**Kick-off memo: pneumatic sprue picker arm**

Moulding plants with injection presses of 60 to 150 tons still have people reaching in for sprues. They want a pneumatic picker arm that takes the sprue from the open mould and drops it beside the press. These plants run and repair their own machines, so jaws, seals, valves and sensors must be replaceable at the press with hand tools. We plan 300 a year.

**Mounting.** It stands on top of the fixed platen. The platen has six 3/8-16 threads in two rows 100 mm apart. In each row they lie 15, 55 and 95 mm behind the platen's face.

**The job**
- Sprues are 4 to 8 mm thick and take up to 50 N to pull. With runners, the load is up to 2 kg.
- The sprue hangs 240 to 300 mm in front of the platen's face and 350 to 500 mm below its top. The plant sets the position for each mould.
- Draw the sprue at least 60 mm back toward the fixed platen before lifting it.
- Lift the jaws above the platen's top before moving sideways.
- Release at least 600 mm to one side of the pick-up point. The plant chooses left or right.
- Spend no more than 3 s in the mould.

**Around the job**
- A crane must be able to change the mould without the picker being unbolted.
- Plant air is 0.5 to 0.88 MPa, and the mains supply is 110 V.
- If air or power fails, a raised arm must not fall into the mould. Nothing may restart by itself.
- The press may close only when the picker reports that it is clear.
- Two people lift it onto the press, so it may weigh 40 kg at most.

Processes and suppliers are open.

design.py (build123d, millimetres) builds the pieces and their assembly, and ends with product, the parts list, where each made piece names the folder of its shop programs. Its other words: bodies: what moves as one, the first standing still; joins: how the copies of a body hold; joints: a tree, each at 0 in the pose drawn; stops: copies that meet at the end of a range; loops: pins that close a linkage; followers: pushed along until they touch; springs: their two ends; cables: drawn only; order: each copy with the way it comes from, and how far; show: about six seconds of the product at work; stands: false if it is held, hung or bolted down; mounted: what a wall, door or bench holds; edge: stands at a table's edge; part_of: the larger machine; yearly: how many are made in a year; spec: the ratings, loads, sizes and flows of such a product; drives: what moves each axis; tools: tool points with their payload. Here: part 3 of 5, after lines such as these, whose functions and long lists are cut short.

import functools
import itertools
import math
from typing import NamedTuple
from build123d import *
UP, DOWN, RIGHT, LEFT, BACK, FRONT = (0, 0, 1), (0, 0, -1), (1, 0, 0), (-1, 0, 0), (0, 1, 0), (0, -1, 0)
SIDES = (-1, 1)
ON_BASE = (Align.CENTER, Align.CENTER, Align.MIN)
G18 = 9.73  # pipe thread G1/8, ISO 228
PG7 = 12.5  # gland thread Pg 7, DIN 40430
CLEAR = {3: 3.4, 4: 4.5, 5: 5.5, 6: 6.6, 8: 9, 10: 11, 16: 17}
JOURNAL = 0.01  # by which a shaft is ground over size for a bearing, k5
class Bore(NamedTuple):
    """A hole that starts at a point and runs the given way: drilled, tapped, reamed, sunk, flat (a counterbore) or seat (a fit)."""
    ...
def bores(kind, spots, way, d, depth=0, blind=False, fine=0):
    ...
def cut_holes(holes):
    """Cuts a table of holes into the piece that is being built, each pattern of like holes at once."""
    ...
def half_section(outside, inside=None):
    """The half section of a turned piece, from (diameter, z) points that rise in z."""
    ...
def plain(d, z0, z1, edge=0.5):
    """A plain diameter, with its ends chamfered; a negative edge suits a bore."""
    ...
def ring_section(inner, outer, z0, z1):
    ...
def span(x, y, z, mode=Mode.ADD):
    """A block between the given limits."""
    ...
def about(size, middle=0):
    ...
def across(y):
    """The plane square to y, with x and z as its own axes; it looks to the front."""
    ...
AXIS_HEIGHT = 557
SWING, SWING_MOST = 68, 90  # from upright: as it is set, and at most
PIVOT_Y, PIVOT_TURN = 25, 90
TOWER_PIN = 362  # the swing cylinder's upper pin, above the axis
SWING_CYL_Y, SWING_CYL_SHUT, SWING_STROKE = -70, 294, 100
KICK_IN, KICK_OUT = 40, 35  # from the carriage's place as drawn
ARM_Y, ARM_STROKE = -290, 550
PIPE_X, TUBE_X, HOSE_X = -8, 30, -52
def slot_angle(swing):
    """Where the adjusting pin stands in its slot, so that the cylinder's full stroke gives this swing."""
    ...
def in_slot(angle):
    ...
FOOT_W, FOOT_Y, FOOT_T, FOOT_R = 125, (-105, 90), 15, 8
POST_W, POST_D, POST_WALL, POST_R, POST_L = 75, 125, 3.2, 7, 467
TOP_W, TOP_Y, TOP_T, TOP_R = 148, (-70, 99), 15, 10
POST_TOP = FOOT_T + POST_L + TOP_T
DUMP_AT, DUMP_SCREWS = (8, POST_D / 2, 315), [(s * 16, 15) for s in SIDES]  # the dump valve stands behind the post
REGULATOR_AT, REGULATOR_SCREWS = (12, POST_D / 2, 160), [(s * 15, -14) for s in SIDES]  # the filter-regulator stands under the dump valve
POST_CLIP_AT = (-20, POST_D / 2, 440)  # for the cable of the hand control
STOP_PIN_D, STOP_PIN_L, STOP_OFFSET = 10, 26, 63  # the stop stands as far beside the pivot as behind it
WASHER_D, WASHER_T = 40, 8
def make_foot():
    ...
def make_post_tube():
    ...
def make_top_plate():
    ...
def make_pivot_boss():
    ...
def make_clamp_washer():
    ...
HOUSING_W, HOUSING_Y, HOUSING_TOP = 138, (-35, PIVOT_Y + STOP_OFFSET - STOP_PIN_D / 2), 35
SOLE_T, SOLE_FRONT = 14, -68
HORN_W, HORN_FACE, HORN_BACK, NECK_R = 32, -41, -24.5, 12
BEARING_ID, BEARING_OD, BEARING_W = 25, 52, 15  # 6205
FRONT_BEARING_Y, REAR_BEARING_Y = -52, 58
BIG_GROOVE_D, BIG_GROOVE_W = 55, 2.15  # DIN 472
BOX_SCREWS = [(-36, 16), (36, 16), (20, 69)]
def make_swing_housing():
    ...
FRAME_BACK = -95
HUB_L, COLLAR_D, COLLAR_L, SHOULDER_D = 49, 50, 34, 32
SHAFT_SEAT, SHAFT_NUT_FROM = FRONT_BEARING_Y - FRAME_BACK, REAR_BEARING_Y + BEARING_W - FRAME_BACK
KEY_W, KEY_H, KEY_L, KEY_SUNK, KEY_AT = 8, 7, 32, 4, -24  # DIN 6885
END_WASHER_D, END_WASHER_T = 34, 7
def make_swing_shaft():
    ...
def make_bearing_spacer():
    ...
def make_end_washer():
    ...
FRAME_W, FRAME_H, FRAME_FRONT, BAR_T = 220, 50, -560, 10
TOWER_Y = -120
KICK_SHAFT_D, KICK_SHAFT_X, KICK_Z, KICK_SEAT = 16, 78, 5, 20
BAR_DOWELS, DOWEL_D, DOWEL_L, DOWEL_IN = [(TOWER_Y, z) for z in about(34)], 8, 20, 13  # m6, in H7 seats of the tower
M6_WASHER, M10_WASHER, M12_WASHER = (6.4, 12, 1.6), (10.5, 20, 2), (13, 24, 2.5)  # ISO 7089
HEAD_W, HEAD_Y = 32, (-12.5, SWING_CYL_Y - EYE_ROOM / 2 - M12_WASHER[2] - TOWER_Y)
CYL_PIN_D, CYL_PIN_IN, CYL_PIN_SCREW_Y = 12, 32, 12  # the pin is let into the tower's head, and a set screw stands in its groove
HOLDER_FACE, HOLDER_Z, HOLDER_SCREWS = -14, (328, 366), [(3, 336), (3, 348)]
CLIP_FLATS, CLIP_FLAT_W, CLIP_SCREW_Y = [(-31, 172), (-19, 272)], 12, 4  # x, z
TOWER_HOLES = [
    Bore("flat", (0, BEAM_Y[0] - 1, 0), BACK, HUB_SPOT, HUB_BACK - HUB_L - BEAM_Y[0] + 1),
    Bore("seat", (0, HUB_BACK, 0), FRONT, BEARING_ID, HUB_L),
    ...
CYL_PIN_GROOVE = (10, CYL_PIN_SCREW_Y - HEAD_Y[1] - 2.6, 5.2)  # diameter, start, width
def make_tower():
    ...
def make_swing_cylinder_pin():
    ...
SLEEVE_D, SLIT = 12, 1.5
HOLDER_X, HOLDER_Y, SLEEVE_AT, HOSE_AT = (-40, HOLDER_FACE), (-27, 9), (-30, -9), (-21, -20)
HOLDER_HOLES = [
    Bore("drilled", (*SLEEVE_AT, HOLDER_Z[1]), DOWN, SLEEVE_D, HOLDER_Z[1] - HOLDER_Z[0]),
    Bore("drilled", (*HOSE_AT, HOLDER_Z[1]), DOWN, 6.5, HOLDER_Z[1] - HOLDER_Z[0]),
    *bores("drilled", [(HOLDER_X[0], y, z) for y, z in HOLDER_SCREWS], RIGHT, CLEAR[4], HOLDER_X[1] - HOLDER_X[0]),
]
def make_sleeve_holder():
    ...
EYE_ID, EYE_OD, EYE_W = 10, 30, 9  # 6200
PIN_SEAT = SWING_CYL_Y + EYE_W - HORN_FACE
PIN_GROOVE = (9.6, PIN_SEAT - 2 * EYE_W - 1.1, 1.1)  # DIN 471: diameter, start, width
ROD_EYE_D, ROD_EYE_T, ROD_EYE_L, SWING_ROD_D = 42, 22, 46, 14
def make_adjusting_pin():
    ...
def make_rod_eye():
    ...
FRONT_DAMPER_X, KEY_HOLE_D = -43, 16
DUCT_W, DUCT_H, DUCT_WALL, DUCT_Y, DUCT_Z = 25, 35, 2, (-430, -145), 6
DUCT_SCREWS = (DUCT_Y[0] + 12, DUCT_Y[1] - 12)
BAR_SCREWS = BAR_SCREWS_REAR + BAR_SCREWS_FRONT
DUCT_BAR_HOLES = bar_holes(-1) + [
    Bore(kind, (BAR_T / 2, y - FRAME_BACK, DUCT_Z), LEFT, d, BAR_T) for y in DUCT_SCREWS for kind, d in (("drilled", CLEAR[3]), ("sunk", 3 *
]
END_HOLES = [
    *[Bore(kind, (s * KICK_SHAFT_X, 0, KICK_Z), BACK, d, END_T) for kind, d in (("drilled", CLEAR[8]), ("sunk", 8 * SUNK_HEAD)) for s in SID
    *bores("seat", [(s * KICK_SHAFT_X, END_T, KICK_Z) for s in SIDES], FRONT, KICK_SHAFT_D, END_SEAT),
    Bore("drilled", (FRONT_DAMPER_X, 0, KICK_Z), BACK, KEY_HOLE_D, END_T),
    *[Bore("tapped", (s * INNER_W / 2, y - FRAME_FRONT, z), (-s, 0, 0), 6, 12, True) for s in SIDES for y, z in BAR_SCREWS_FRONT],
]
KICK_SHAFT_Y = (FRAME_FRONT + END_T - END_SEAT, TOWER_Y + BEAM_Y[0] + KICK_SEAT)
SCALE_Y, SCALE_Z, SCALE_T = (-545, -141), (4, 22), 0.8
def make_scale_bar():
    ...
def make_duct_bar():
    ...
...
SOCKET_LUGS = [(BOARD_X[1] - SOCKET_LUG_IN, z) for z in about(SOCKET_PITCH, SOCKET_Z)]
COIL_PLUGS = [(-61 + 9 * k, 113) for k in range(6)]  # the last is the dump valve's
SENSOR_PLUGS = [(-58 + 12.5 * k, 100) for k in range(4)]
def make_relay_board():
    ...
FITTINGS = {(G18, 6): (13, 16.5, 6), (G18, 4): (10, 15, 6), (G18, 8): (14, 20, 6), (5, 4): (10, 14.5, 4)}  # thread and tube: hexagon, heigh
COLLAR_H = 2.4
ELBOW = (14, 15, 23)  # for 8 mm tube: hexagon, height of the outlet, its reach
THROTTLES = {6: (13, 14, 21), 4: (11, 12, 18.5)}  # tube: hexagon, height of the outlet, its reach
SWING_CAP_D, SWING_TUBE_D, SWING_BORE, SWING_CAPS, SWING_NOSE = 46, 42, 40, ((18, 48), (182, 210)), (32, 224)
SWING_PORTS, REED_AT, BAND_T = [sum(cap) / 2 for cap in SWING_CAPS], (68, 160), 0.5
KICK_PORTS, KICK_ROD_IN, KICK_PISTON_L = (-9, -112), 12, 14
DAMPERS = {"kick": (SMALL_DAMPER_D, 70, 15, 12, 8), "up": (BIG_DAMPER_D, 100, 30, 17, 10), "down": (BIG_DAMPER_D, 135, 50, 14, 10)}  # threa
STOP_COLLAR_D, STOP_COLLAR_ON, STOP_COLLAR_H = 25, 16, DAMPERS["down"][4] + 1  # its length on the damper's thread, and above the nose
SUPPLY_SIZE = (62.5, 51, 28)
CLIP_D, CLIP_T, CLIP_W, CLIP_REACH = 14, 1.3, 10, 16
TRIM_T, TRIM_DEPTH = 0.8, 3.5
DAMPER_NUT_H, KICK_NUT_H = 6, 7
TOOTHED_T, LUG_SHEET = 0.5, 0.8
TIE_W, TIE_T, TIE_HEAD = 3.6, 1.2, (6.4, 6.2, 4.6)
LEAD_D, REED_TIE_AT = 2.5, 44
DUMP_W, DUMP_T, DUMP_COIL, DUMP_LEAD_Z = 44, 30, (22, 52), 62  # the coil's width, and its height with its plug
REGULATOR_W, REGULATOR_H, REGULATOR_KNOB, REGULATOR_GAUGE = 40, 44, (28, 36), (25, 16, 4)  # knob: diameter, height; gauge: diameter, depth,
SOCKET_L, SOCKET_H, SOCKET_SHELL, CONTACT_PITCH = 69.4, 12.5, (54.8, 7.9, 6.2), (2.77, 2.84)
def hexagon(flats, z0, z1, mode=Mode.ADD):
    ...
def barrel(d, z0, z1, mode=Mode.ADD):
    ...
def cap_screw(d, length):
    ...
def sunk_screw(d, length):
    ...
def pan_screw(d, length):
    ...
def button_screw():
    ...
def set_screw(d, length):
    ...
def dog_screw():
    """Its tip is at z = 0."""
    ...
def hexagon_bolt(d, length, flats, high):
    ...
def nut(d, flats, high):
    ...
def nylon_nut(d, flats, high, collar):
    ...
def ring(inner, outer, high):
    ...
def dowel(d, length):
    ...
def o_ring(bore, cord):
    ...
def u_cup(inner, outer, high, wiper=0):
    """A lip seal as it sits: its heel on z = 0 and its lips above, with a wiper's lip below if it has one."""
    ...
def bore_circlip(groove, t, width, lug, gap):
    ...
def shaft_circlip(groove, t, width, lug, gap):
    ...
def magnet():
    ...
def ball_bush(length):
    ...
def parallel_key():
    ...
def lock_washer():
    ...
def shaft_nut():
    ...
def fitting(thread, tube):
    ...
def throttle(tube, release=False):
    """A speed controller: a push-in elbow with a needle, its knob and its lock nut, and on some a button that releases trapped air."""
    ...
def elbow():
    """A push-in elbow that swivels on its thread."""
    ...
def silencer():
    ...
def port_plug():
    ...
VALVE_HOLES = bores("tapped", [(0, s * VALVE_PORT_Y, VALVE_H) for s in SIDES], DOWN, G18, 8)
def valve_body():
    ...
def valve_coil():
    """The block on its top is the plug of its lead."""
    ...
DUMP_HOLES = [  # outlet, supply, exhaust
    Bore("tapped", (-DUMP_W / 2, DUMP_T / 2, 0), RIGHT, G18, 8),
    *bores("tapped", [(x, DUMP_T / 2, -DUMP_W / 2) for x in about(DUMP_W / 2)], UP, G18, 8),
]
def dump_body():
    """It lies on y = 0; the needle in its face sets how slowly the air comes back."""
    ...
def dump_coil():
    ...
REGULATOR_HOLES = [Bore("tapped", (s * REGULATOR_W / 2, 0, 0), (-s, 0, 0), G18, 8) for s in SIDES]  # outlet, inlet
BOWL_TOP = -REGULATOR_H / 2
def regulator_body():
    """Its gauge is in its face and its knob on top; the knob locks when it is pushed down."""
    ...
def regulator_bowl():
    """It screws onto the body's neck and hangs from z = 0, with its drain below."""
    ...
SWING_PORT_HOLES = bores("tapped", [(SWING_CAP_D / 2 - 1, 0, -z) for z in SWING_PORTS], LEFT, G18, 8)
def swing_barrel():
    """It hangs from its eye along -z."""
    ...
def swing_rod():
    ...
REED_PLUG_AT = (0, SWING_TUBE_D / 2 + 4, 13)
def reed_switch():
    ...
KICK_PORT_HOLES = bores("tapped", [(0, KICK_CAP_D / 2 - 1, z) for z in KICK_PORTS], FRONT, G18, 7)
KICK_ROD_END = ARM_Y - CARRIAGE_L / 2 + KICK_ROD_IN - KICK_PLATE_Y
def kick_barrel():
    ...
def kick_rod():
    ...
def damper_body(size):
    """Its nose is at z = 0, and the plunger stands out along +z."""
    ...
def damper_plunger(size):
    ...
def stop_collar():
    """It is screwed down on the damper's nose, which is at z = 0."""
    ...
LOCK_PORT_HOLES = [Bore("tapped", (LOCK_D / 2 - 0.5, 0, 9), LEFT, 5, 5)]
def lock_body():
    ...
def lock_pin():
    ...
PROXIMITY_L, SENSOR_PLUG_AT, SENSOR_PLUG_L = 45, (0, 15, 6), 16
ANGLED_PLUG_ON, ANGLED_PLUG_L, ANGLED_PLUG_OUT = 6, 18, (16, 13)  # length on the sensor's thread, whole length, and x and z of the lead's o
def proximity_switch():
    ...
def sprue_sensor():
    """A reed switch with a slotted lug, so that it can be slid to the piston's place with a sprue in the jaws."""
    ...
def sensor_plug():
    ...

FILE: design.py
def angled_plug():
    """It is screwed on the arm-up sensor's tail. Its lead leaves sideways, and so stays behind the platen's face when the head is turned."""
    reach, high = ANGLED_PLUG_OUT
    with BuildPart() as plug:
        revolve(half_section([(10, 0), (10, ANGLED_PLUG_L)], [(8, 0), (8, ANGLED_PLUG_ON), (0, ANGLED_PLUG_ON), (0, ANGLED_PLUG_L)]), Axis.Z)
        with Locations(Plane((0, 0, high), z_dir=RIGHT)):
            Cylinder(4, reach, align=ON_BASE)
    return plug.part


@functools.cache
def cable_tie(long, wide):
    """It lies round a loom of this section, which runs along z."""
    with BuildPart() as tie:
        with BuildSketch():
            RectangleRounded(long + 2 * TIE_T, wide + 2 * TIE_T, wide / 2 + TIE_T - 0.1)
            RectangleRounded(long, wide, wide / 2 - 0.1, mode=Mode.SUBTRACT)
        extrude(amount=TIE_W / 2, both=True)
        span(about(TIE_HEAD[0]), (wide / 2 + TIE_T / 4, wide / 2 + TIE_HEAD[2]), about(TIE_HEAD[1]))
    return tie.part


def loop_round_cap(grown):
    """The outline round the swing cylinder's cap and the two leads that lie on it."""
    reach = SWING_CAP_D / 2
    big, small = reach + grown, LEAD_D + 0.6 + grown
    lean = math.asin((big - small) / reach)
    side = [(r * math.cos(lean), y + r * math.sin(lean)) for r, y in ((big, 0), (small, reach))]
    with BuildSketch() as outline:
        Circle(big)
        with Locations((0, reach)):
            Circle(small)
        Polygon(*side, *[(-x, y) for x, y in side[::-1]], align=None)
    return outline.sketch


def reed_tie():
    with BuildPart() as tie:
        extrude(loop_round_cap(TIE_T) - loop_round_cap(0), TIE_W / 2, both=True)
        span(about(TIE_HEAD[0]), (-SWING_CAP_D / 2 - TIE_HEAD[2], -SWING_CAP_D / 2 - TIE_T / 4), about(TIE_HEAD[1]))
    return tie.part


def p_clip():
    with BuildPart() as clip:
        with BuildSketch(Plane.XZ):
            with Locations((CLIP_REACH, CLIP_D / 2 + CLIP_T)):
                Circle(CLIP_D / 2 + CLIP_T)
            with Locations((-5, 0)):
                Rectangle(CLIP_REACH + 5, 2 * CLIP_T, align=Align.MIN)
            with Locations((CLIP_REACH, CLIP_D / 2 + CLIP_T)):
                Circle(CLIP_D / 2, mode=Mode.SUBTRACT)
        extrude(amount=CLIP_W / 2, both=True)
        barrel(CLEAR[4], 0, 2 * CLIP_T, Mode.SUBTRACT)
    return clip.part


@functools.cache
def standoff(length, stud):
    with BuildPart() as part:
        hexagon(5.5, 0, length)
        barrel(3, length - 8, length, Mode.SUBTRACT)
        barrel(3, -stud, 0) if stud else barrel(3, 0, 8, Mode.SUBTRACT)
    return part.part


SUPPLY_HOLES = bores("tapped", [(s * SUPPLY_PITCH / 2, 0, 0) for s in SIDES], UP, 3, 4)


def power_supply():
    long, wide, high = SUPPLY_SIZE
    with BuildPart() as supply:
        Box(long, wide, high, align=ON_BASE)
        span((long / 2 - 14, long / 2), about(wide - 4), (14, high), Mode.SUBTRACT)
        with Locations((long / 2 - 7, 0, 14)), GridLocations(0, 7.62, 1, 5):
            Cylinder(2.8, 2, align=ON_BASE)
        with Locations((-7, 0, high)), GridLocations(9, 9, 4, 4):
            Hole(2.5, 1)
        cut_holes(SUPPLY_HOLES)
    return supply.part


def cable_gland(d, flats, high, cord):
    with BuildPart() as gland:
        revolve(half_section([(d, -8), (d, 0), (d, 5.5), (1.12 * flats, 5.5), (1.12 * flats, high - 5), (d, high)], plain(cord + 0.2, -8, high, 0)), Axis.Z)
        hexagon(flats, 0, 3.5)
        barrel(cord + 0.2, 0, 4, Mode.SUBTRACT)
    return gland.part


def fuse_holder():
    with BuildPart() as holder:
        revolve(half_section([(10, -26), (10, -9), (12, -9), (12, 0), (15, 0), (15, 3), (12, 3), (12, 9)]), Axis.Z)
    return holder.part


def toggle_switch():
    with BuildPart() as switch:
        span(about(13), about(8), (-13, -LID_T))
        span(about(10), about(0.8), (-18, -13))
        barrel(6, -LID_T, 5)
        revolve(half_section([(2.7, 5), (3.2, 13.5), (1.5, 14.7)]), Axis.Z)
    return switch.part


SOCKET_HOLES = bores("tapped", [(-SOCKET_LUG_IN, y, 0) for y in about(SOCKET_PITCH)], UP, 3, 6)


def control_socket():
    """It lies on the board at z = 0, and looks along x."""
    (long, high, deep), face = SOCKET_SHELL, Plane.YZ.shift_origin((0, 0, SOCKET_H / 2))
    with BuildPart() as socket:
        span((-2 * SOCKET_LUG_IN, 0), about(SOCKET_L), (0, SOCKET_H))
        with BuildSketch(face) as shell:
            Trapezoid(long, high, 80)
            fillet(shell.vertices(), 2)
        extrude(amount=deep)
        with BuildSketch(face):
            with GridLocations(SOCKET_PITCH, 0, 2, 1):
                RegularPolygon(2.4, 6, major_radius=False)
                Circle(1.2, mode=Mode.SUBTRACT)
        extrude(amount=4.8)
        with BuildSketch(face.offset(deep)):
            for y, contacts in zip(about(CONTACT_PITCH[1]), (19, 18)):
                with Locations((0, y)), GridLocations(CONTACT_PITCH[0], 0, contacts, 1):
                    Circle(0.6)
        extrude(amount=-4, mode=Mode.SUBTRACT)
        cut_holes(SOCKET_HOLES)
    return socket.part


def pipe_gland():
    """Body, dome nut and a rubber insert with a hole for each line."""
    with BuildPart() as gland:
        revolve(half_section([(PG7, -PIPE_GLAND_THREAD_L), (PG7, 7), (13.6, 7), (13.6, PIPE_GLAND_H - 3), (9, PIPE_GLAND_H)]), Axis.Z)
        hexagon(14, 0, 4.6)
        hexagon(14, 7, PIPE_GLAND_H - 4)
        barrel(9, -PIPE_GLAND_THREAD_L, 7, Mode.SUBTRACT)
        cut_holes([Bore("flat", (0, y, PIPE_GLAND_H), DOWN, d, PIPE_GLAND_H) for d, y in PIPE_LINES])
    return gland.part


def edge_trim():
    """A U strip, laid round the end of the duct."""
    with BuildPart() as trim:
        with BuildSketch(Plane.XY.offset(-TRIM_DEPTH)):
            RectangleRounded(DUCT_W + 2 * TRIM_T, DUCT_H + 2 * TRIM_T, TRIM_T)
            Rectangle(DUCT_W - 2 * (DUCT_WALL + TRIM_T), DUCT_H - 2 * (DUCT_WALL + TRIM_T), mode=Mode.SUBTRACT)
        extrude(amount=TRIM_DEPTH + TRIM_T)
        with BuildSketch():
            Rectangle(DUCT_W, DUCT_H)
            Rectangle(DUCT_W - 2 * DUCT_WALL, DUCT_H - 2 * DUCT_WALL, mode=Mode.SUBTRACT)
        extrude(amount=-TRIM_DEPTH, mode=Mode.SUBTRACT)
        span((DUCT_W / 2 - DUCT_WALL - TRIM_T, DUCT_W), about(2 * DUCT_H), about(4 * TRIM_DEPTH), Mode.SUBTRACT)
    return trim.part


def clinch_nut():
    with BuildPart() as part:
        revolve(half_section([(CLINCH_HOLE, -0.9), (CLINCH_HOLE, 0), (7.9, 0), (7.9, 2)], plain(4, -0.9, 2, 0)), Axis.Z)
    return part.part


def ring_terminal():
    with BuildPart() as terminal:
        revolve(ring_section(4.3, 8, 0, LUG_SHEET), Axis.Z)
        span((3, 9), about(4), (0, LUG_SHEET))
        span((7, 15), about(4), (0, 4))
    return terminal.part


@functools.cache
def toothed_washer():
    """Drawn pressed flat."""
    with BuildPart() as washer:
        revolve(ring_section(4.3, 8, 0, TOOTHED_T), Axis.Z)
        with PolarLocations(4, 11):
            Box(2, 0.6, TOOTHED_T, align=ON_BASE, mode=Mode.SUBTRACT)
    return washer.part


# ---------------------------------------------------------------- places


def facing(at, way, side=None):
    return Location(Plane(at, x_dir=side, z_dir=way))


def heads(holes, kind, d, sunk=0):
    """Where the screws sit that go into the holes of this kind and size."""
    return [facing(hole.point(sunk), -Vector(hole.way)) for hole in holes if hole.kind == kind and hole.d == d]


HEAD = Pos(0, 0, AXIS_HEIGHT)
PIVOT = Pos(0, PIVOT_Y, POST_TOP)
BOLT_SEAT = PIVOT * Pos(0, 0, SOLE_T + WASHER_T)
DUMP = Pos(DUMP_AT)
DUMP_OUT, DUMP_IN, DUMP_EXHAUST = (DUMP * place for place in heads(DUMP_HOLES, "tapped", G18))
REGULATOR = Pos(REGULATOR_AT) * Pos(0, REGULATOR_W / 2, 0)
REGULATOR_OUT, REGULATOR_IN = (REGULATOR * facing(hole.at, -Vector(hole.way), outlet) for hole, outlet in zip(REGULATOR_HOLES, (UP, DOWN)))
FRAME = HEAD * Rot(0, SWING, 0)
SHAFT = FRAME * facing((0, FRAME_BACK, 0), BACK, UP)
HUB_FRONT = FRAME * facing((0, FRAME_BACK - HUB_L, 0), FRONT)
TOWER = FRAME * Pos(0, TOWER_Y, 0)
SCALE_BAR, DUCT_BAR = (FRAME * Pos(s * (FRAME_W - BAR_T) / 2, FRAME_BACK, 0) for s in (1, -1))
BAR_SEATS = [FRAME * facing((s * FRAME_W / 2, y, z), (s, 0, 0)) for s in (1, -1) for y, z in BAR_SCREWS]
DUCT_X = -(FRAME_W + DUCT_W) / 2
END_PLATE = FRAME * Pos(0, FRAME_FRONT, 0)
KICK_PLATE = FRAME * Pos(0, KICK_PLATE_Y, 0)
KICK_CYL = KICK_PLATE * facing((0, 0, KICK_Z), BACK, LEFT)
BRACKET = FRAME * Pos(KICK_SHAFT_X, BRACKET_Y, KICK_Z)
ARM = FRAME * Pos(0, ARM_Y, 0)
GUIDE = ARM * Pos(0, 0, GUIDE_TOP)
CYLINDER = ARM * Pos(TUBE_X, 0, 0)
GLAND = CYLINDER * Pos(0, 0, GUIDE_TOP - GUIDE_H)
TOP_CAP = CYLINDER * Pos(0, 0, TUBE_Z[1])
PISTON = CYLINDER * Pos(0, 0, PISTON_Z)
PIPE = ARM * Pos(PIPE_X, 0, 0)
STOPPER = PIPE * Pos(0, 0, STOPPER_Z)
END_BLOCK = PIPE * Pos(0, 0, END_TOP)
LOCK_BRACKET = ARM * facing((GUIDE_X[1], 0, 0), RIGHT, BACK)
LOCK = ARM * facing((GUIDE_X[1] + LOCK_T, 0, LOCK_Z), RIGHT, UP)
PROXIMITY = ARM * facing((PIPE_X + END_WING_X + SENSOR_GAP, *SENSOR_AT), RIGHT, UP)
PROXIMITY_PLUG = PROXIMITY * Pos(0, 0, PROXIMITY_L - ANGLED_PLUG_ON)
GRIP = PIPE * Pos(0, 0, GRIP_TOP)
JAWS = [GRIP * Rot(0, 0, turn) * Pos(JAW_PIVOT[0], 0, JAW_PIVOT[1]) for turn in (0, 180)]
CHEEKS = [GRIP * Rot(0, 0, turn) * Location(across(-GRIP_T / 2)) for turn in (0, 180)]
GRIP_FITTING = GRIP * facing(GRIP_PORT.at, BACK, RIGHT)
SPRUE_SENSOR = GRIP * facing((-GRIP_HEAD_W / 2, 0, SPRUE_SENSOR_Z), LEFT, FRONT)
TOWER_CLIPS = [TOWER * facing((x, CLIP_SCREW_Y, z), LEFT, FRONT) for x, z in CLIP_FLATS]
POST_CLIP = facing(POST_CLIP_AT, BACK, LEFT)
CLIPS = [*TOWER_CLIPS, POST_CLIP]

SLOT_CENTRE, PIN_ANGLE = HEAD * Pos(0, HORN_FACE, TOWER_PIN), slot_angle(SWING)
PIN_X, PIN_Z = in_slot(PIN_ANGLE)
PIN = HEAD * facing((PIN_X, HORN_FACE, PIN_Z), BACK, RIGHT)
TILT = math.degrees(math.atan2(TOWER_PIN * math.sin(math.radians(SWING)) - PIN_X, TOWER_PIN * math.cos(math.radians(SWING)) - PIN_Z))
SWING_CYL = FRAME * Pos(0, SWING_CYL_Y, TOWER_PIN) * Rot(0, TILT - SWING, 0)
ROD_EYE = SWING_CYL * Pos(0, 0, -SWING_CYL_SHUT - SWING_STROKE)
SWING_THROTTLES = [SWING_CYL * facing(hole.at, RIGHT, outlet) for hole, outlet in zip(SWING_PORT_HOLES, (FRONT, UP))]
# The upper reed switch stands on its head, so that its plug clears the cap.
REEDS = [SWING_CYL * Pos(0, 0, -z) * Rot(0, 0, turn) * Rot(0, flip, 0) for z, turn, flip in zip(REED_AT, (90, 120), (180, 0))]
REED_TIE = SWING_CYL * Pos(0, 0, -REED_TIE_AT) * Rot(0, 0, 90)
KICK_THROTTLES = [KICK_CYL * facing(hole.at, BACK, RIGHT) for hole in KICK_PORT_HOLES]
ARM_THROTTLE = GUIDE * facing((GUIDE_X[0], PORT_Y, PORT_Z), LEFT, DOWN)
LOCK_FITTING = LOCK * facing(LOCK_PORT_HOLES[0].at, RIGHT)

# Each damper has 1 mm left at the end of the move: the stopper lands on the down damper's collar, and the other moves end with their cylinders.
KICK_DAMPER_REACH = CARRIAGE_L / 2 + DAMPERS["kick"][4] + 1
FRONT_DAMPER = ARM * facing((FRONT_DAMPER_X, -KICK_OUT - KICK_DAMPER_REACH, KICK_Z), BACK)
REAR_DAMPER = ARM * facing((KICK_SHAFT_X, KICK_IN + KICK_DAMPER_REACH, KICK_Z + REAR_DAMPER_Z), FRONT)
UP_DAMPER = ARM * facing((UP_DAMPER_X, DAMPER_Y, END_TOP + DAMPERS["up"][4] + 1), DOWN)
DOWN_DAMPER = ARM * facing((DOWN_DAMPER_X, DAMPER_Y, STOPPER_Z + STOPPER_RISE - ARM_STROKE - STOP_COLLAR_H), UP)

BOX = HEAD * Pos(0, 0, HOUSING_TOP)
MANIFOLD = BOX * Pos(0, MANIFOLD_Y, BOX_H)
VALVES = [MANIFOLD * Pos(x, 0, MANIFOLD_H) for x in VALVE_XS]  # swing, arm, kick, grip
COILS = [valve * Pos(0, -MANIFOLD_W / 2, 0) for valve in (VALVES[0] * Rot(0, 0, 180), *VALVES)]
OUTLETS = [valve * Pos(hole.at) for valve in VALVES for hole in VALVE_HOLES]
RISE_THROTTLE = OUTLETS[3] * Rot(0, 0, 90)
AIR_IN = MANIFOLD * facing((-MANIFOLD_L / 2, 0, MANIFOLD_H / 2), LEFT)
EXHAUST_1, LOCK_AIR, EXHAUST_2 = (MANIFOLD * facing((MANIFOLD_L / 2, k * GALLERY_PITCH, MANIFOLD_H / 2), RIGHT, UP) for k in (-1, 0, 1))
MAINS_GLAND, PRESS_GLAND, FUSE = (BOX * facing((x, BOX_BACK, z), BACK, RIGHT) for x, z in (MAINS_AT, PRESS_AT, FUSE_AT))
LEAD_GLAND = BOX * Pos(*LEADS_AT, BOX_H)
SUPPLY = BOX * facing((SUPPLY_AT[0], BOX_BACK - CHASSIS_T, SUPPLY_AT[1]), FRONT, DOWN)
EARTH, BOND = (BOX * facing((x, BOX_BACK, z), FRONT, RIGHT) for x, z in (EARTH_AT, BOND_AT))
LID_BOND = BOX * facing((BOX_W / 2, *LID_BOND_AT), LEFT, UP)
STUDS = [(EARTH, CHASSIS_T), (BOND, CHASSIS_T), (LID_BOND, LID_T)]
SWITCH = BOX * facing((BOX_W / 2, *SWITCH_AT), RIGHT, UP)

LOOM_PITCH, LOOM_D, HOSES_D = 16, 15, 11.6
HEAD_LOOP = [  # from the valves over the back of the head, round to its left side: point, way
    ((25, 72, 860), (7, 6, 3.5)), ((112, 160, 858), (7, 6, -3)), ((185, 212, 765), (3, 1.5, -10)), ((168, 205, 625), (-4.5, -2, -8.5)),
    ((55, 155, 546), (-10, -3, -1.5)), ((-89, 122, 543), (-10, -1, 0)), ((-200, 100, 556), (-8.5, -4.5, 3)), ((-240, 45, 616), (0, -7, 7)),
    ((-205, -8, 664), (6.5, -6, 4.5)),
]
PIPE_ARCH = [((-146, -85, 275), (1, 5, 8.5)), ((-102, -22, 352), (8.5, 5, 0))]  # from the duct into the hose pipe
LOOM_TIES = [
    Pos(0, LOOM_PITCH / 2, 0) * facing(point, way, Vector(way).cross(Vector(BACK)).cross(Vector(way))) for point, way in (HEAD_LOOP[k] for k in (2, 3, 5))
]
HOSE_TIES = [ARM * facing(point, way) for point, way in PIPE_ARCH]
TOWER_TIE = TOWER * facing((6, -24, 318), RIGHT, UP)  # round the swing cylinder's two hoses, where they cross the tower

if __name__ == "__main__":
    kick_shaft, jaw, roller, support_plate = make_kick_shaft(), make_jaw(), make_roller(), make_support_plate()
    coil, valve, clip, reed, dog = valve_coil(), valve_body(), p_clip(), reed_switch(), dog_screw()
    assembly = Compound(children=[
        Pos(0, 0, 0) * make_foot(),  # Foot-1
        Pos(0, 0, FOOT_T) * make_post_tube(),  # Post tube-1
        Pos(0, 0, FOOT_T + POST_L) * make_top_plate(),  # Top plate-1
        PIVOT * make_pivot_boss(),  # Pivot boss-1
        PIVOT * Pos(STOP_OFFSET, STOP_OFFSET, -TOP_T) * dowel(STOP_PIN_D, STOP_PIN_L),  # Pivot stop-1
        DUMP * dump_body(),  # Dump valve body-1
        DUMP * dump_coil(),  # Dump valve coil-1
        *[DUMP * facing((x, DUMP_T, z), BACK) * cap_screw(4, 35) for x, z in DUMP_SCREWS],  # Dump valve screw
        REGULATOR * regulator_body(),  # Regulator body-1
        REGULATOR * Pos(0, 0, BOWL_TOP) * regulator_bowl(),  # Regulator bowl-1
        *[place * elbow() for place in (REGULATOR_OUT, REGULATOR_IN)],  # Regulator fitting

        *[REGULATOR * facing((x, REGULATOR_W / 2, z), BACK) * cap_screw(4, 45) for x, z in REGULATOR_SCREWS],  # Regulator screw
        HEAD * make_swing_housing(),  # Swing housing-1
        PIVOT * Pos(0, 0, SOLE_T) * make_clamp_washer(),  # Clamp washer-1
        BOLT_SEAT * hexagon_bolt(16, 50, 24, 10),  # Pivot bolt-1
        *[HEAD * facing((0, y, 0), BACK) * ring(33.6, BEARING_OD, BEARING_W) for y in (FRONT_BEARING_Y, REAR_BEARING_Y)],  # Swing bearing outer ring
        *[HEAD * facing((0, y, 0), BACK) * ring(BEARING_ID, 33.6, BEARING_W) for y in (FRONT_BEARING_Y, REAR_BEARING_Y)],  # Swing bearing inner ring
        *[HEAD * facing((0, y, 0), BACK) * bore_circlip(BIG_GROOVE_D, 2, 4.7, 6.7, 7.6) for y in (FRONT_BEARING_Y - 2, FRONT_BEARING_Y + BEARING_W)],  # Swing bearing circlip
        SHAFT * make_swing_shaft(),  # Swing shaft-1
        SHAFT * Pos(0, 0, SHAFT_SEAT + BEARING_W) * make_bearing_spacer(),  # Bearing spacer-1
        SHAFT * Pos(0, 0, SHAFT_NUT_FROM) * lock_washer(),  # Shaft lock washer-1
        SHAFT * Pos(0, 0, SHAFT_NUT_FROM + 1.25) * shaft_nut(),  # Shaft nut-1
        SHAFT * Pos(BEARING_ID / 2 - KEY_SUNK, 0, KEY_AT) * parallel_key(),  # Tower key-1
        TOWER * make_tower(),  # Tower-1
        HUB_FRONT * make_end_washer(),  # End washer-1
        HUB_FRONT * Pos(0, 0, END_WASHER_T) * sunk_screw(8, 25),  # End washer screw-1
        TOWER * make_sleeve_holder(),  # Sleeve holder-1
        *[TOWER * place * cap_screw(4, 35) for place in heads(HOLDER_HOLES, "drilled", CLEAR[4])],  # Holder screw
        *[place * clip for place in CLIPS],  # Hose clip
        *[place * Pos(0, 0, 2 * CLIP_T) * pan_screw(4, 8) for place in CLIPS],  # Hose clip screw
        SWING_CYL * swing_barrel(),  # Swing cylinder barrel-1
        SWING_CYL * Pos(0, 0, -SWING_STROKE) * swing_rod(),  # Swing cylinder rod-1
        TOWER * facing((0, HEAD_Y[1], TOWER_PIN), BACK) * make_swing_cylinder_pin(),  # Swing cylinder pin-1
        TOWER * facing((0, HEAD_Y[1], TOWER_PIN), BACK) * ring(*M12_WASHER),  # Swing cylinder washer-1
        TOWER * Pos(0, CYL_PIN_SCREW_Y, TOWER_PIN + CYL_PIN_GROOVE[0] / 2 + 16) * set_screw(5, 16),  # Tower set screw-1
        *[place * throttle(6, True) for place in SWING_THROTTLES],  # Swing speed controller
        *[place * reed for place in REEDS],  # Swing reed switch
        *[place * Pos(REED_PLUG_AT) * sensor_plug() for place in REEDS],  # Swing sensor plug
        *[place * Pos(0, 0, -4) * ring(SWING_TUBE_D, SWING_TUBE_D + 2 * BAND_T, 8) for place in REEDS],  # Reed band
        REED_TIE * reed_tie(),  # Reed lead tie-1
        ROD_EYE * make_rod_eye(),  # Rod eye-1
        ROD_EYE * Pos(0, 0, ROD_EYE_L) * nut(SWING_ROD_D, 21, 7),  # Rod eye nut-1
        PIN * make_adjusting_pin(),  # Adjusting pin-1
        *[PIN * Pos(0, 0, PIN_SEAT - k * EYE_W) * ring(16.4, EYE_OD, EYE_W) for k in (1, 2)],  # Eye bearing outer ring
        *[PIN * Pos(0, 0, PIN_SEAT - k * EYE_W) * ring(EYE_ID, 16.4, EYE_W) for k in (1, 2)],  # Eye bearing inner ring
        PIN * Pos(0, 0, PIN_SEAT - 2 * EYE_W - 1) * shaft_circlip(PIN_GROOVE[0], 1, 1.8, 3.3, 2.4),  # Eye circlip-1
        PIN * Pos(0, 0, HORN_BACK - HORN_FACE) * ring(*M10_WASHER),  # Adjusting washer-1
        PIN * Pos(0, 0, HORN_BACK - HORN_FACE + M10_WASHER[2]) * nut(10, 16, 8.4),  # Adjusting nut-1
        SCALE_BAR * make_scale_bar(),  # Scale bar-1
        DUCT_BAR * make_duct_bar(),  # Duct bar-1
        *[TOWER * place * dowel(DOWEL_D + JOURNAL, DOWEL_L) for place in heads(TOWER_HOLES, "seat", DOWEL_D, DOWEL_IN)],  # Bar dowel
        *[place * ring(*M6_WASHER) for place in BAR_SEATS],  # Bar washer
        *[place * Pos(0, 0, M6_WASHER[2]) * cap_screw(6, 22) for place in BAR_SEATS],  # Bar screw
        FRAME * facing((FRAME_W / 2, SCALE_Y[0], SCALE_Z[0]), RIGHT, BACK) * make_scale(),  # Kick scale-1
        FRAME * Pos(DUCT_X, DUCT_Y[0], DUCT_Z) * make_duct(),  # Hose duct-1
        *[DUCT_BAR * place * sunk_screw(3, 16) for place in heads(DUCT_BAR_HOLES, "drilled", CLEAR[3])],  # Duct screw
        *[FRAME * facing((DUCT_X + DUCT_W / 2 - DUCT_WALL, y, DUCT_Z), LEFT) * nut(3, 5.5, 2.4) for y in DUCT_SCREWS],  # Duct nut
        *[FRAME * facing((DUCT_X, y, DUCT_Z), way, RIGHT) * edge_trim() for y, way in zip(DUCT_Y, (FRONT, BACK))],  # Duct edge trim
        END_PLATE * make_end_plate(),  # End plate-1
        *[FRAME * facing((s * KICK_SHAFT_X, KICK_SHAFT_Y[0], KICK_Z), BACK) * kick_shaft for s in SIDES],  # Kick shaft
        *[TOWER * place * cap_screw(8, 35) for place in heads(TOWER_HOLES, "drilled", CLEAR[8], 9)],  # Rear shaft screw
        *[END_PLATE * place * sunk_screw(8, 25) for place in heads(END_HOLES, "drilled", CLEAR[8])],  # Front shaft screw
        KICK_PLATE * make_kick_plate(),  # Kick plate-1
        *[KICK_PLATE * place * cap_screw(5, 30) for place in heads(KICK_PLATE_HOLES, "drilled", CLEAR[5])],  # Kick plate screw
        KICK_CYL * kick_barrel(),  # Kick cylinder barrel-1
        KICK_CYL * kick_rod(),  # Kick cylinder rod-1
        KICK_CYL * Pos(0, 0, CLAMP_T) * nut(KICK_NOSE_D, 26, 5),  # Kick cylinder nut-1
        KICK_CYL * Pos(0, 0, KICK_ROD_END - KICK_ROD_IN - 4) * nut(KICK_ROD_D, 13, 4),  # Kick rod nut-1
        *[place * throttle(4) for place in KICK_THROTTLES],  # Kick speed controller
        BRACKET * make_damper_bracket(),  # Damper bracket-1
        BRACKET * heads(BRACKET_HOLES, "drilled", CLEAR[5])[0] * cap_screw(5, 25),  # Bracket screw-1
        *[place * damper_body("kick") for place in (FRONT_DAMPER, REAR_DAMPER)],  # Kick damper body
        *[place * Pos(0, 0, DAMPERS["kick"][2]) * damper_plunger("kick") for place in (FRONT_DAMPER, REAR_DAMPER)],  # Kick damper plunger
        *[place * nut(SMALL_DAMPER_D, 21, KICK_NUT_H) for place in (KICK_PLATE * facing((FRONT_DAMPER_X, 0, KICK_Z), FRONT), BRACKET * facing((0, CLAMP_T, REAR_DAMPER_Z), BACK))],  # Kick damper nut
        ARM * make_carriage(),  # Carriage-1
        *[ARM * facing(at, way) * Pos(0, 0, PAIR_RIM) * ball_bush(LONG_BUSH_L) for at, way in PAIR_MOUTHS],  # Long ball bush
        ARM * facing((KICK_SHAFT_X, -BUSH_L / 2, KICK_Z), BACK) * ball_bush(BUSH_L),  # Ball bush-1
        *[ARM * facing(at, way) * bore_circlip(SMALL_GROOVE_D, 1.2, 2.9, 4.8, 4.5) for at, way in BUSH_CLIPS],  # Ball bush circlip
        ARM * make_arm_clamp(),  # Arm clamp-1
        *[ARM * place * cap_screw(5, 35) for place in heads(CLAMP_HOLES, "drilled", CLEAR[5])],  # Arm clamp screw
        ARM * Pos(0, POINTER_Y, CARRIAGE_Z[1]) * make_pointer(),  # Pointer-1
        *[ARM * Pos(x, y, CARRIAGE_Z[1] + POINTER_T) * pan_screw(3, 6) for x, y in POINTER_SCREWS],  # Pointer screw
        GUIDE * make_guide_block(),  # Guide block-1
        *[GUIDE * Pos(PIPE_X, 0, z) * ring(PIPE_OD + 0.03, PIPE_BUSH_OD, PIPE_BUSH_L) for z in (-PIPE_BUSH_L, -GUIDE_H)],  # Pipe bush
        GUIDE * Pos(TUBE_X, 0, TUBE_GROOVE[1] + TUBE_GROOVE[2] / 2) * o_ring(28, 2),  # Tube seal-1
        GUIDE * heads(GUIDE_HOLES, "drilled", CLEAR[5])[0] * cap_screw(5, 30),  # Wing screw-1
        GUIDE * heads(GUIDE_HOLES, "drilled", CLEAR[6])[0] * cap_screw(6, 25),  # Tube clamp screw-1
        GUIDE * make_guide_plate(),  # Guide plate-1
        *[GUIDE * place * sunk_screw(4, 12) for place in heads(GUIDE_PLATE_HOLES, "drilled", CLEAR[4])],  # Guide plate screw
        ARM_THROTTLE * throttle(6),  # Arm speed controller-1
        CYLINDER * Pos(0, 0, TUBE_Z[0]) * make_main_tube(),  # Main tube-1
        TOP_CAP * make_top_cap(),  # Top cap-1
        TOP_CAP * Pos(0, 0, CAP_GROOVES[0][1] + SEAL_GROOVE_W / 2) * o_ring(21, 2.5),  # Cap seal-1
        TOP_CAP * Pos(0, 0, CAP_H) * fitting(G18, 6),  # Cap fitting-1
        GLAND * make_rod_gland(),  # Rod gland-1
        GLAND * Pos(0, 0, GLAND_RECESS[1] / 2) * o_ring(24, 2),  # Gland seal-1
        GLAND * Pos(0, 0, PACKING_GROOVE[1]) * u_cup(ROD_D - CHROME, PACKING_GROOVE[0], PACKING_H, WIPER_L),  # Rod packing-1
        ARM * Pos(HOSE_X, 0, HOSE_Z[0]) * make_hose_pipe(),  # Hose pipe-1
        ARM * Pos(HOSE_X, 0, HOSE_Z[1]) * make_hose_cap(),  # Hose cap-1
        UP_DAMPER * damper_body("up"),  # Up damper body-1
        UP_DAMPER * Pos(0, 0, 1) * damper_plunger("up"),  # Up damper plunger-1
        DOWN_DAMPER * damper_body("down"),  # Down damper body-1
        DOWN_DAMPER * Pos(0, 0, DAMPERS["down"][2]) * damper_plunger("down"),  # Down damper plunger-1
        DOWN_DAMPER * stop_collar(),  # Stop collar-1
        *[GUIDE * Pos(x, DAMPER_Y, z) * nut(BIG_DAMPER_D, 27, DAMPER_NUT_H) for x, z in ((UP_DAMPER_X, -GUIDE_H - DAMPER_NUT_H), (DOWN_DAMPER_X, 0))],  # Arm damper nut
        LOCK_BRACKET * make_lock_bracket(),  # Lock bracket-1
        *[LOCK_BRACKET * place * cap_screw(5, 12) for place in heads(LOCK_HOLES, "drilled", CLEAR[5])],  # Lock bracket screw
        LOCK * lock_body(),  # Lock cylinder body-1
        LOCK * lock_pin(),  # Lock cylinder pin-1
        LOCK_FITTING * fitting(5, 4),  # Lock fitting-1
        PROXIMITY * proximity_switch(),  # Arm-up sensor-1
        PROXIMITY_PLUG * angled_plug(),  # Arm-up sensor plug-1
        LOCK_BRACKET * Pos(*SENSOR_AT, LOCK_T) * nut(8, 13, 4),  # Sensor nut-1
        CYLINDER * Pos(0, 0, END_TOP) * make_piston_rod(),  # Piston rod-1
        PISTON * make_piston(),  # Piston-1
        *[PISTON * facing((0, 0, z), way) * u_cup(CUP_ID, TUBE_BORE, CUP_H) for z, way in ((sum(PISTON_GROOVES[0][1:]), DOWN), (PISTON_GROOVES[2][1], UP))],  # Piston seal
        PISTON * Pos(0, 0, (PISTON_L - WEAR_RING_L) / 2) * ring(WEAR_RING_ID, TUBE_BORE - 0.06, WEAR_RING_L),  # Wear ring-1
        PISTON * Pos(0, 0, PISTON_RECESS[1] / 2) * o_ring(8, 1.5),  # Piston bore seal-1
        *[PISTON * Pos(0, 0, z) * ring(ROD_D - 0.5, BUMPER_OD, BUMPER_T) for z in (-BUMPER_T, PISTON_L)],  # Piston bumper
        PISTON * Pos(0, 0, PISTON_L + PISTON_HUB) * nylon_nut(PISTON_STUB_D, 13, 6.8, 2.4),  # Piston nut-1
        END_BLOCK * Pos(0, 0, -PIPE_IN) * make_side_pipe(),  # Side pipe-1
        END_BLOCK * nut(PIPE_OD, 22, 5),  # Pipe nut-1
        END_BLOCK * facing((0, DOG_L - PIPE_OD / 2, SET_SCREW_Z), FRONT) * dog,  # Pipe set screw-1
        END_BLOCK * Pos(0, 0, PIPE_GROOVE[1] - PIPE_IN) * shaft_circlip(PIPE_GROOVE[0], 1, 2.2, 3.7, 2.8),  # Pipe circlip-1
        PIPE * Pos(0, 0, PIPE_TOP) * pipe_gland(),  # Pipe gland-1
        STOPPER * make_stopper(),  # Stroke stopper-1
        STOPPER * heads(STOPPER_HOLES, "flat", 11, 17)[0] * cap_screw(6, 30),  # Stopper screw-1
        STOPPER * facing((0, KEYWAY_FLOOR + 0.1, STOPPER_H / 2), BACK) * dog,  # Stopper key screw-1
        END_BLOCK * make_end_block(),  # End block-1
        CYLINDER * facing((0, 0, END_TOP - END_WING_T), DOWN, BACK) * nylon_nut(ROD_STUB_D, 16, 8.4, 3),  # Rod nut-1
        *[END_BLOCK * Pos(x, y, -GRIPPER_SCREW_SUNK) * cap_screw(4, 55) for x, y in GRIPPER_SCREWS],  # Gripper screw
        GRIP * make_gripper_flange(),  # Gripper flange-1
        *[GRIP * Pos(x, y, FLANGE_T) * sunk_screw(3, 16) for x, y in FLANGE_SCREWS],  # Flange screw
        GRIP_FITTING * fitting(5, 4),  # Gripper fitting-1
        GRIP * make_gripper_body(),  # Gripper body-1
        GRIP * Pos(0, 0, -GRIP_RECESS[1] / 2) * o_ring(21, 1.5),  # Gripper seal-1
        GRIP * make_wedge_piston(),  # Wedge piston-1
        GRIP * Pos(0, 0, WEDGE_GROOVE[1] + WEDGE_GROOVE[2] / 2) * o_ring(16.5, 2),  # Wedge seal-1
        GRIP * Pos(0, 0, -MAGNET_SUNK) * magnet(),  # Wedge magnet-1
        GRIP * Pos(0, 0, -GRIP_BORE_DEPTH) * make_return_spring(),  # Return spring-1
        *[place * support_plate for place in CHEEKS],  # Support plate
        *[cheek * place * sunk_screw(3, 10) for cheek in CHEEKS for place in heads(CHEEK_HOLES, "drilled", CLEAR[3])],  # Support plate screw
        *[place * jaw for place in JAWS],  # Jaw
        *[place * facing((0, -12, 0), BACK) * dowel(JAW_PIN_D, 24) for place in JAWS],  # Jaw pin
        *[place * facing((ROLLER_AT[0], 0, ROLLER_AT[1]), BACK) * roller for place in JAWS],  # Roller
        *[place * facing((ROLLER_AT[0], -8, ROLLER_AT[1]), BACK) * dowel(ROLLER_PIN_D, 16) for place in JAWS],  # Roller pin
        JAWS[0] * facing((JAW_SPRING_SUNK - JAW_SIDE, 0, JAW_SPRING_Z), LEFT) * make_jaw_spring(),  # Jaw spring-1
        SPRUE_SENSOR * sprue_sensor(),  # Sprue sensor-1
        SPRUE_SENSOR * Pos(0, 0, 2) * pan_screw(3, 6),  # Sprue sensor screw-1
        SPRUE_SENSOR * Pos(SENSOR_PLUG_AT) * sensor_plug(),  # Sprue sensor plug-1
        GRIP * Location(across(-END_D / 2)) * make_sensor_cover(),  # Sensor cover-1
        *[GRIP * facing((x, -END_D / 2 - COVER_T, z), FRONT) * pan_screw(3, 6) for x, z in COVER_SCREWS],  # Sensor cover screw
        BOX * make_box_chassis(),  # Box chassis-1
        *[BOX * Pos(x, y, CHASSIS_T) * cap_screw(5, 10) for x, y in BOX_SCREWS],  # Box screw
        BOX * make_box_cover(),  # Box cover-1
        *[BOX * facing((x, BOX_Y[0], z), FRONT) * button_screw() for x, z in STANDOFFS],  # Cover screw
        *[BOX * facing((x, BOX_BACK, z), BACK) * pan_screw(3, 6) for x, z in PILLARS],  # Standoff screw
        *[BOX * facing((x, BOX_BACK - CHASSIS_T, z), FRONT) * standoff(BOARD_STANDOFF, 0) for x, z in PILLARS],  # Board standoff
        *[BOX * facing((x, BOARD_BACK - BOARD_T, z), FRONT) * standoff(LID_STANDOFF, 6) for x, z in STANDOFFS],  # Cover standoff
        BOX * Location(across(BOARD_BACK)) * make_relay_board(),  # Relay board-1
        BOX * facing((BOARD_X[1], BOARD_BACK, SOCKET_Z), BACK, RIGHT) * control_socket(),  # Hand control socket-1
        *[BOX * facing((x, BOARD_BACK - BOARD_T, z), FRONT) * pan_screw(3, 6) for x, z in (TERMINAL_PILLAR, *SOCKET_LUGS)],  # Board screw
        SUPPLY * power_supply(),  # Power supply-1
        *[BOX * facing((x, BOX_BACK, z), BACK) * pan_screw(3, 4) for x, z in SUPPLY_SCREWS],  # Supply screw
        MAINS_GLAND * cable_gland(12, 15, 22, 6),  # Mains gland-1
        MAINS_GLAND * Pos(0, 0, -CHASSIS_T - 5) * nut(12, 15, 5),  # Mains gland nut-1
        PRESS_GLAND * cable_gland(16, 19, 25, 9),  # Press gland-1
        PRESS_GLAND * Pos(0, 0, -CHASSIS_T - 5) * nut(16, 19, 5),  # Press gland nut-1
        FUSE * fuse_holder(),  # Fuse holder-1
        FUSE * Pos(0, 0, -CHASSIS_T - 3) * nut(12, 14, 3),  # Fuse holder nut-1
        SWITCH * toggle_switch(),  # Power switch-1
        SWITCH * nut(6, 8, 1.6),  # Power switch nut-1
        *[place * dowel(4, 10) for place, _ in STUDS],  # Earth stud
        *[place * Pos(0, 0, sheet + z) * toothed_washer() for z in (0, TOOTHED_T + LUG_SHEET) for place, sheet in STUDS],  # Earth washer
        *[place * Pos(0, 0, sheet + TOOTHED_T) * ring_terminal() for place, sheet in STUDS],  # Earth terminal
        *[place * Pos(0, 0, sheet + 2 * TOOTHED_T + LUG_SHEET) * nut(4, 7, 3.2) for place, sheet in STUDS],  # Earth nut
        LEAD_GLAND * Rot(0, 0, 90) * cable_gland(16, 19, 25, LEADS_D),  # Lead gland-1
        LEAD_GLAND * Pos(0, 0, -CHASSIS_T - 5) * Rot(0, 0, 90) * nut(16, 19, 5),  # Lead gland nut-1
        *[MANIFOLD * facing((x, y, -CHASSIS_T), DOWN) * clinch_nut() for x, y in MANIFOLD_SCREWS],  # Clinch nut
        MANIFOLD * make_manifold(),  # Manifold-1
        *[MANIFOLD * Pos(x, y, MANIFOLD_H) * cap_screw(4, 30) for x, y in MANIFOLD_SCREWS],  # Manifold screw
        *[MANIFOLD * Pos(x, y, z - VALVE_RECESS[1] / 2) * o_ring(6, 1.5) for x, y, z in VALVE_PORTS],  # Valve seal
        VALVES[0] * valve,  # Double valve body-1
        *[place * coil for place in COILS[:2]],  # Double valve coil
        *[place * valve for place in VALVES[1:]],  # Single valve body
        *[place * coil for place in COILS[2:]],  # Single valve coil
        *[place * Pos(s * VALVE_SCREW[0], s * VALVE_SCREW[1], VALVE_H) * cap_screw(3, 35) for place in VALVES for s in SIDES],  # Valve screw
        *[OUTLETS[k] * fitting(G18, 6) for k in (0, 1, 2)],  # Large outlet fitting
        RISE_THROTTLE * throttle(6),  # Rise speed controller-1
        *[place * fitting(G18, 4) for place in OUTLETS[4:7] + [LOCK_AIR]],  # Small outlet fitting
        OUTLETS[7] * port_plug(),  # Outlet plug-1
        *[place * fitting(G18, 8) for place in (AIR_IN, DUMP_OUT, DUMP_IN)],  # Supply fitting
        *[place * silencer() for place in (EXHAUST_1, EXHAUST_2, DUMP_EXHAUST)],  # Silencer
        *[place * cable_tie(LOOM_PITCH + LOOM_D, LOOM_D) for place in LOOM_TIES],  # Loom tie
        *[place * cable_tie(HOSES_D, HOSES_D) for place in HOSE_TIES],  # Hose tie
        TOWER_TIE * cable_tie(12, 6),  # Tower tie-1
    ])

# ---------------------------------------------------------------- hoses and leads


def spot(place, point=(0, 0, 0)):
    return [round(v, 3) for v in (place * Pos(point)).position]


def heading(place, way):
    return [round(v, 4) for v in ((place * Pos(way)).position - place.position).normalized()]


def route(body, place, *stations):
    return [[body, spot(place, point), heading(place, way)] for point, way in stations]


def lane(loom, a, b):
    """One line's way beside the middle of a loom."""
    side, shifted = Vector(1, -1, 0), []
    for body, point, way in loom:
        side = (side - Vector(way) * side.dot(Vector(way))).normalized()
        shifted.append([body, spot(Pos(point), side * a + Vector(way).cross(side) * b), way])
    return shifted


def backward(stations):
    return [[body, point, [-v for v in way]] for body, point, way in stations[::-1]]


def from_fitting(body, place, thread, tube):
    return route(body, place, ((0, 0, 3.5), UP), ((0, 0, FITTINGS[thread, tube][1] + COLLAR_H + 2), UP))


def into_throttle(body, place, tube):
    _, high, reach = THROTTLES[tube]
    return route(body, place, ((reach + 2, 0, high), LEFT), ((6.5, 0, high), LEFT))


def from_elbow(body, place):
    _, high, reach = ELBOW
    return route(body, place, ((6.5, 0, high), RIGHT), ((reach + 2, 0, high), RIGHT))


def cable(d, finish, *parts):
    return {"d": d, "finish": finish, "through": [station for part in parts for station in part]}


def head_loom(back):
    return route("head", Pos(0, back, 0), *HEAD_LOOP)


def through_gland(k):
    """Eight leads lie in a ring, and two in its middle."""
    turn, radius = (2 * math.pi * k / 8, (LEADS_D - LEAD_D) / 2) if k < 8 else (math.pi * k, LEAD_D / 2)
    x, y = radius * math.cos(turn), radius * math.sin(turn)
    return route("head", LEAD_GLAND, ((x + 10, y, x / 2 - 18), LEFT), ((x, y, -7), UP), ((x, y, 30), UP))


def from_plug(plug, k):
    """A lead from far to the right of the gland first runs along under the roof."""
    x, z = plug
    return route("head", BOX, ((x, BOARD_BACK - BOARD_T - 7, z), FRONT)) + through_gland(k)[x < LEADS_AT[0] + 20:]


def coil_lead(k):
    over = route("head", BOX, ((-58, 12, 214), (5, -3, 6)) if k else ((-52, 36, 220), (5, 5, 5)))
    return cable(LEAD_D, "white plastic", from_plug(COIL_PLUGS[k], k), over, route("head", COILS[k], ((0, -17, COIL_H + 12), DOWN), ((0, -17, COIL_H + 6), DOWN)))


def sensor_lead(k, *parts):
    return cable(LEAD_D, BLACK, from_plug(SENSOR_PLUGS[k], len(COIL_PLUGS) + k), route("head", BOX, ((-60, 22 + 3 * k, 232), (2.5, 1, 9.5))), *parts)


def reed_lead(k):
    """It leaves the tower's loom at the upper clip, and is tied to the swing cylinder's cap, which hardly moves against the tower."""
    side, top, tail = LEAD_D * (0.5 - k), REED_PLUG_AT[1], REED_PLUG_AT[2] + SENSOR_PLUG_L
    beside = [((0, top, REED_AT[1] - REED_AT[0] + 8), DOWN)] if k else [  # the upper switch's lead turns back into its plug from below
        ((-12.5, 21.7, -8), UP), ((-16.7, 18.6, tail + 2), UP), ((-9, 23.3, tail + 11), (17, 6, 0)),
    ]
    return sensor_lead(
        k, lane(TOWER_LOOM, -5.7, side - 0.6), route("frame", TOWER, ((-46 + side, 0, 312), (-3, 5, 8)), ((-54 + side, 30, 350), (0, 9, 2))),
        route("swing barrel", REED_TIE, ((side, (SWING_CAP_D + LEAD_D) / 2, TIE_W), DOWN), ((side, (SWING_CAP_D + LEAD_D) / 2, -TIE_W / 2), DOWN)),
        route("swing barrel", REEDS[k], *beside, ((0, top, tail + 2), DOWN), ((0, top, tail), DOWN)),
    )


def down_pipe(k):
    """The gripper's hose or its sensor's lead, from the guard sleeve through the gland and the side pipe."""
    y = PIPE_LINES[k][1]
    return lane(SLEEVE_LOOM, y, 0) + route("ram", PIPE, ((0, y, PIPE_TOP + PIPE_GLAND_H + 2), DOWN)) + route(
        "ram", END_BLOCK, ((0, y, 0), DOWN), ((0, y, -PIPE_IN), DOWN), ((-16, y, CHANNEL_Z), LEFT), ((END_X[0], y, CHANNEL_Z), LEFT),
    )


def across_tower(side):
    return route("frame", TOWER, ((-17 - side, -22, 302 + side), (5, -2, 7))) + route("frame", TOWER_TIE, ((side, 0, 0), UP))


def from_supply(terminal, *stations):
    return route("head", SUPPLY, ((SUPPLY_SIZE[0] / 2 - 4, 7.62 * (2 - SUPPLY_TERMINALS.index(terminal)), 15.2), RIGHT)) + route("head", BOX, *stations)


WIRE_D, BLACK = 1.6, "black plastic"
CLIP_MIDDLE = (CLIP_REACH, 0, CLIP_D / 2 + CLIP_T)
TOWER_LOOM = head_loom(LOOM_PITCH) + route(
    "frame", FRAME, ((-114, -82, 28), (5, -3.5, 8)), ((-66, -128, 105), (3.5, -1.5, 9)),
) + [["frame", spot(place, CLIP_MIDDLE), heading(FRAME, UP)] for place in TOWER_CLIPS]
THROUGH_DUCT = route("frame", FRAME, ((DUCT_X - 1.5, DUCT_Y[1] + 15, DUCT_Z), FRONT), ((DUCT_X - 1.5, DUCT_Y[0] - 2, DUCT_Z), FRONT))
DUCT_LOOM = head_loom(0) + THROUGH_DUCT
PIPE_LOOM = route("frame", FRAME, ((-128, -466, 50), (-1, 0, 10))) + route(
    "cylinder", ARM, *PIPE_ARCH, ((HOSE_X, 0, HOSE_Z[1] + HOSE_CAP_Z[1] + 2), DOWN), ((HOSE_X, 0, HOSE_Z[0] - 2), DOWN),
)
SLEEVE = route(
    "frame", TOWER, ((*SLEEVE_AT, HOLDER_Z[0] - 2), UP), ((*SLEEVE_AT, HOLDER_Z[1] + 2), UP),
) + route("ram", ARM, ((-106, 115, 750), (-3, -1, 9)), ((-108, 96, 810), (3, -6, 6)))
SLEEVE_LOOM = SLEEVE + route("ram", ARM, ((-58, 46, 782), (6, -5, -7)))
BEHIND_GUIDE = route("cylinder", ARM, ((-62, 30, -128), (-1, 10, 0)), ((-30, 58, -112), (10, 1, 2)), ((55, 58, -100), RIGHT))
CORD_END, SHEATH_END = ((x, BOX_BACK - 10, z) for x, z in (MAINS_AT, PRESS_AT))
SUPPLY_TERMINALS = ["live", "neutral", "earth", "minus", "plus"]
EARTH_WIRE, BOND_WIRE = ((x + 15, BOX_BACK - CHASSIS_T - 2.5, z) for x, z in (EARTH_AT, BOND_AT))
SERVICE_LOOP = route("head", BOX, ((20, 36, 24), (-4, -9, 1)), ((-8, 18, 55), UP), ((8, 18, 88), RIGHT), ((24, 18, 55), DOWN))  # slack for taking the cover off
TERMINAL_Y, SWITCH_LUG, CHANNEL_Z = BOARD_BACK - BOARD_T - 4, BOX_W / 2 - 18, (CHANNEL_TOP - END_H) / 2

HOSES = [
    cable(  # air supply
        8, BLACK, from_elbow("base", REGULATOR_IN),
        route("base", Pos(), ((60, 104, 48), (4.5, 1, -9)), ((112, 75, 7), (5.5, -8, -1)), ((170, 0, 4), (6, -8, 0))),
    ),
    cable(8, BLACK, from_elbow("base", REGULATOR_OUT), backward(from_fitting("base", DUMP_IN, G18, 8))),  # filter-regulator to dump valve
    cable(  # dump valve to manifold
        8, BLACK, from_fitting("head", AIR_IN, G18, 8),
        route("head", Pos(), ((-140, 42, 718), (-8.5, 1, -5)), ((-219, 60, 573), (-1.5, 1, -10)), ((-195, 80, 410), (5, 1, -8.5))),
        backward(from_fitting("base", DUMP_OUT, G18, 8)),
    ),
    cable(  # swing out
        6, BLACK, from_fitting("head", OUTLETS[0], G18, 6), lane(TOWER_LOOM, 3.1, -0.6), across_tower(3),
        route("frame", TOWER, ((31, -2, 322), BACK)), into_throttle("swing barrel", SWING_THROTTLES[0], 6),
    ),
    cable(  # swing in
        6, BLACK, from_fitting("head", OUTLETS[1], G18, 6), lane(TOWER_LOOM, -2.1, 2.4), across_tower(-3),
        route("frame", TOWER, ((44, 0, 284), (2, 5, -9))), into_throttle("swing barrel", SWING_THROTTLES[1], 6),
    ),
    cable(  # arm down
        6, BLACK, backward(into_throttle("head", RISE_THROTTLE, 6)), route("head", BOX, ((30, 125, 235), (5, 4, 7))),
        lane(TOWER_LOOM, -2.1, -3.6)[1:], route("frame", TOWER, ((*HOSE_AT, HOLDER_Z[0] - 2), UP), ((*HOSE_AT, HOLDER_Z[1] + 2), UP)),
        route("cylinder", ARM, ((-22, 78, 660), (0, -3.5, 9.5)), ((0, 38, 712), (6, -8, 0))),
        backward(from_fitting("cylinder", TOP_CAP * Pos(0, 0, CAP_H), G18, 6)),
    ),
    cable(  # arm up
        6, BLACK, from_fitting("head", OUTLETS[2], G18, 6), lane(DUCT_LOOM + PIPE_LOOM, -3, 0),
        route("cylinder", ARM, ((-88, 21, -149), (-5, 0, -9)), ((-88, -11, -195), (5, -9, -1)), ((-56, -35, -168), (4, 2, 9))),
        into_throttle("cylinder", ARM_THROTTLE, 6),
    ),
    cable(  # kick forward
        4, BLACK, from_fitting("head", OUTLETS[4], G18, 4), lane(DUCT_LOOM, -2, 5.5), route("frame", FRAME, ((-112, -478, 42), (6, -4, 6))),
        route("kick plate", KICK_PLATE, ((-76, -54, 54), (3, 9, -1)), ((-58, -22, 38), (5, 8, -3))), into_throttle("kick plate", KICK_THROTTLES[0], 4),
    ),
    cable(  # kick back
        4, BLACK, from_fitting("head", OUTLETS[5], G18, 4), lane(DUCT_LOOM, -2, -5.5), route("frame", FRAME, ((-124, -495, 38), (0, -9, 3))),
        route("kick plate", KICK_PLATE, ((-95, -162, 48), (9, -4, 0)), ((-58, -145, 42), (3, 9, -2))), into_throttle("kick plate", KICK_THROTTLES[1], 4),
    ),
    cable(  # grip
        4, BLACK, from_fitting("head", OUTLETS[6], G18, 4), lane(TOWER_LOOM, 2.5, 4.4), down_pipe(0),
        route("ram", END_BLOCK, ((-54, 26, -36), BACK), ((-26, 56, -42), RIGHT)), backward(from_fitting("ram", GRIP_FITTING, 5, 4)),
    ),
    cable(  # arm lock
        4, BLACK, from_fitting("head", LOCK_AIR, G18, 4),
        route(
            "head", Pos(), ((170, 42, 745), (10, 1, 2)), ((249, 70, 827), (0.5, 2.5, 10)), ((174, 110, 916), (-10, 1, 0)), ((55, 95, 830), (-4, -1, -9)),
            ((20, 135, 640), (-2, 1, -10)),
        ),
        lane(DUCT_LOOM + PIPE_LOOM, 2, 3)[5:], lane(BEHIND_GUIDE, 0, 2), route("cylinder", ARM, ((76, 28, -100), (-2, -10, 0))),
        backward(from_fitting("cylinder", LOCK_FITTING, 5, 4)),
    ),
    cable(SLEEVE_D, "white plastic", SLEEVE),  # guard sleeve
]
LEADS = [
    *[coil_lead(k) for k in range(len(COILS))],
